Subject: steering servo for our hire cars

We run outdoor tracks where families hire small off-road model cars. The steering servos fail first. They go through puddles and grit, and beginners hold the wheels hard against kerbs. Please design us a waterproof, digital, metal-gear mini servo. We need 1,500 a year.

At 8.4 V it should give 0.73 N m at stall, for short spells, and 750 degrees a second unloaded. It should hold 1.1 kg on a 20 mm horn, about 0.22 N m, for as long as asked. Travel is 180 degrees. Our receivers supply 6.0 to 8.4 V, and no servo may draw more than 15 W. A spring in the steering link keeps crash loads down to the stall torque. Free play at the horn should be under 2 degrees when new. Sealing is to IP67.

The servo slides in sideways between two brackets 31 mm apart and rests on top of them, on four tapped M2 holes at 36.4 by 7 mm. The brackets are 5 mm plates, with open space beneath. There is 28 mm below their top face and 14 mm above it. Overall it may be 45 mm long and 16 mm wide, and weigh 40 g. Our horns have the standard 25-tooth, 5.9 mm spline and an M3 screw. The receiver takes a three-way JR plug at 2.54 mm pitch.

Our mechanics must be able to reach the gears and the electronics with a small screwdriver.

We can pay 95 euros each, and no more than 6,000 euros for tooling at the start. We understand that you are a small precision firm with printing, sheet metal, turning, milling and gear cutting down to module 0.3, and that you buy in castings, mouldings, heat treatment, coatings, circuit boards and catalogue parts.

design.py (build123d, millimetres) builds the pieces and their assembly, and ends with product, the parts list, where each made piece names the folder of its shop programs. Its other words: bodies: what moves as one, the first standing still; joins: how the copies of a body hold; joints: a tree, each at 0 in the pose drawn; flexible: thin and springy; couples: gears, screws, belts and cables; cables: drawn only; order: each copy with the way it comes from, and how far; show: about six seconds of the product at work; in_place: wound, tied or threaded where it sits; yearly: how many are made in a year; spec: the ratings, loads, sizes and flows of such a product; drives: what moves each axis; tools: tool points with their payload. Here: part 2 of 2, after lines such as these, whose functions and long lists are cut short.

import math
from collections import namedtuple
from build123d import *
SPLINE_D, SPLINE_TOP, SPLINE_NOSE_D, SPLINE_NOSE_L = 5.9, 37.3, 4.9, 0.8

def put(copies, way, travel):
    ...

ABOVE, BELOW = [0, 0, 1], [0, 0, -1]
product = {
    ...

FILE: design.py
    "order": [
        {"put": ["Middle case-1"]},
        {"group": "motor", "steps": [{"put": ["Motor can-1", "Motor shaft-1"]}, put("Motor pinion-1", ABOVE, 4)]},
        put("@motor", BELOW, 22),
        put("Grommet-1", [-1, 0, 0], 4),
        put(["Lower bearing outer ring-1", "Lower bearing inner ring-1"], ABOVE, 8),
        put(["Centre pin-1", "Far pin-1"], ABOVE, 8),
        put(["Thrust shim-1", "Far shim-1"], ABOVE, 10),
        {"group": "first gear", "steps": [{"put": ["First pinion-1"]}, put("First wheel-1", BELOW, 3)]},
        put("@first gear", ABOVE, 10),
        {"group": "second gear", "steps": [{"put": ["Second pinion-1"]}, put("Second wheel-1", BELOW, 4)]},
        put("@second gear", ABOVE, 10),
        put("Thrust shim-2", ABOVE, 8),
        {"group": "magnet", "steps": [{"put": ["Magnet carrier-1"]}, put("Sensor magnet-1", BELOW, 3)]},
        {"group": "output", "steps": [{"put": ["Output shaft-1"]}, put("@magnet", BELOW, 3),
                                      put(["Upper bearing inner ring-1", "Upper bearing outer ring-1"], ABOVE, 10)]},
        {"group": "last stage", "steps": [{"put": ["Third pinion-1"]}, put("Third wheel-1", ABOVE, 3), put("@output", [-1, 0, 0], 8)]},
        put("@last stage", ABOVE, 16),
        put(["Thrust shim-3", "Far shim-2"], ABOVE, 12),
        put("Case seal-2", ABOVE, 19),
        # A thin sleeve over the spline guards the shaft seal while the cover goes on
        {"group": "top", "steps": [{"put": ["Top cover-1"]}, put("Shaft seal-1", BELOW, 14)]},
        put("@top", ABOVE, 19),
        # The lead is threaded through the grommet and soldered; it is drawn back as the control board goes in, and then bonded
        {"group": "sensor", "steps": [{"put": ["Sensor holder-1"]}, put("Sensor board-1", BELOW, 3)]},
        put("@sensor", BELOW, 17),
        put("Control board-1", BELOW, 5),
        {"group": "base", "steps": [{"put": ["Bottom cover-1"]}, put("Insulating sheet-1", ABOVE, 4), put("Case seal-1", ABOVE, 2),
                                    put([f"Screw seal-{n}" for n in (1, 2, 3, 4)], BELOW, 4)]},
        put("@base", BELOW, 6),
        put([f"Case screw-{n}" for n in (1, 2, 3, 4)], BELOW, 26),
        # The plug comes crimped on the lead
        put(["Plug housing-1", "Plug contact-1", "Plug contact-2", "Plug contact-3"], ABOVE, 12),
        {"put": ["Twist tie-1"], "in_place": "wound"},
    ],
    "show": [{"move": {"output": 90}, "seconds": 1.2}, {"move": {"output": -90}, "seconds": 2}, {"move": {"output": 30}, "seconds": 1.2},
             {"move": {"output": -30}, "seconds": 0.8}, {"move": {"output": 0}, "seconds": 0.8}],
    "spec": {
        "size": [None, None, SPLINE_TOP], "grams": 30, "volts": 8.4, "watts": 15,
        "ip": 67,
        "mates": [["Output shaft-1", "M3"]],
        "loads": [{"joint": "output", "newton_metres": 0.73}],
    },
}
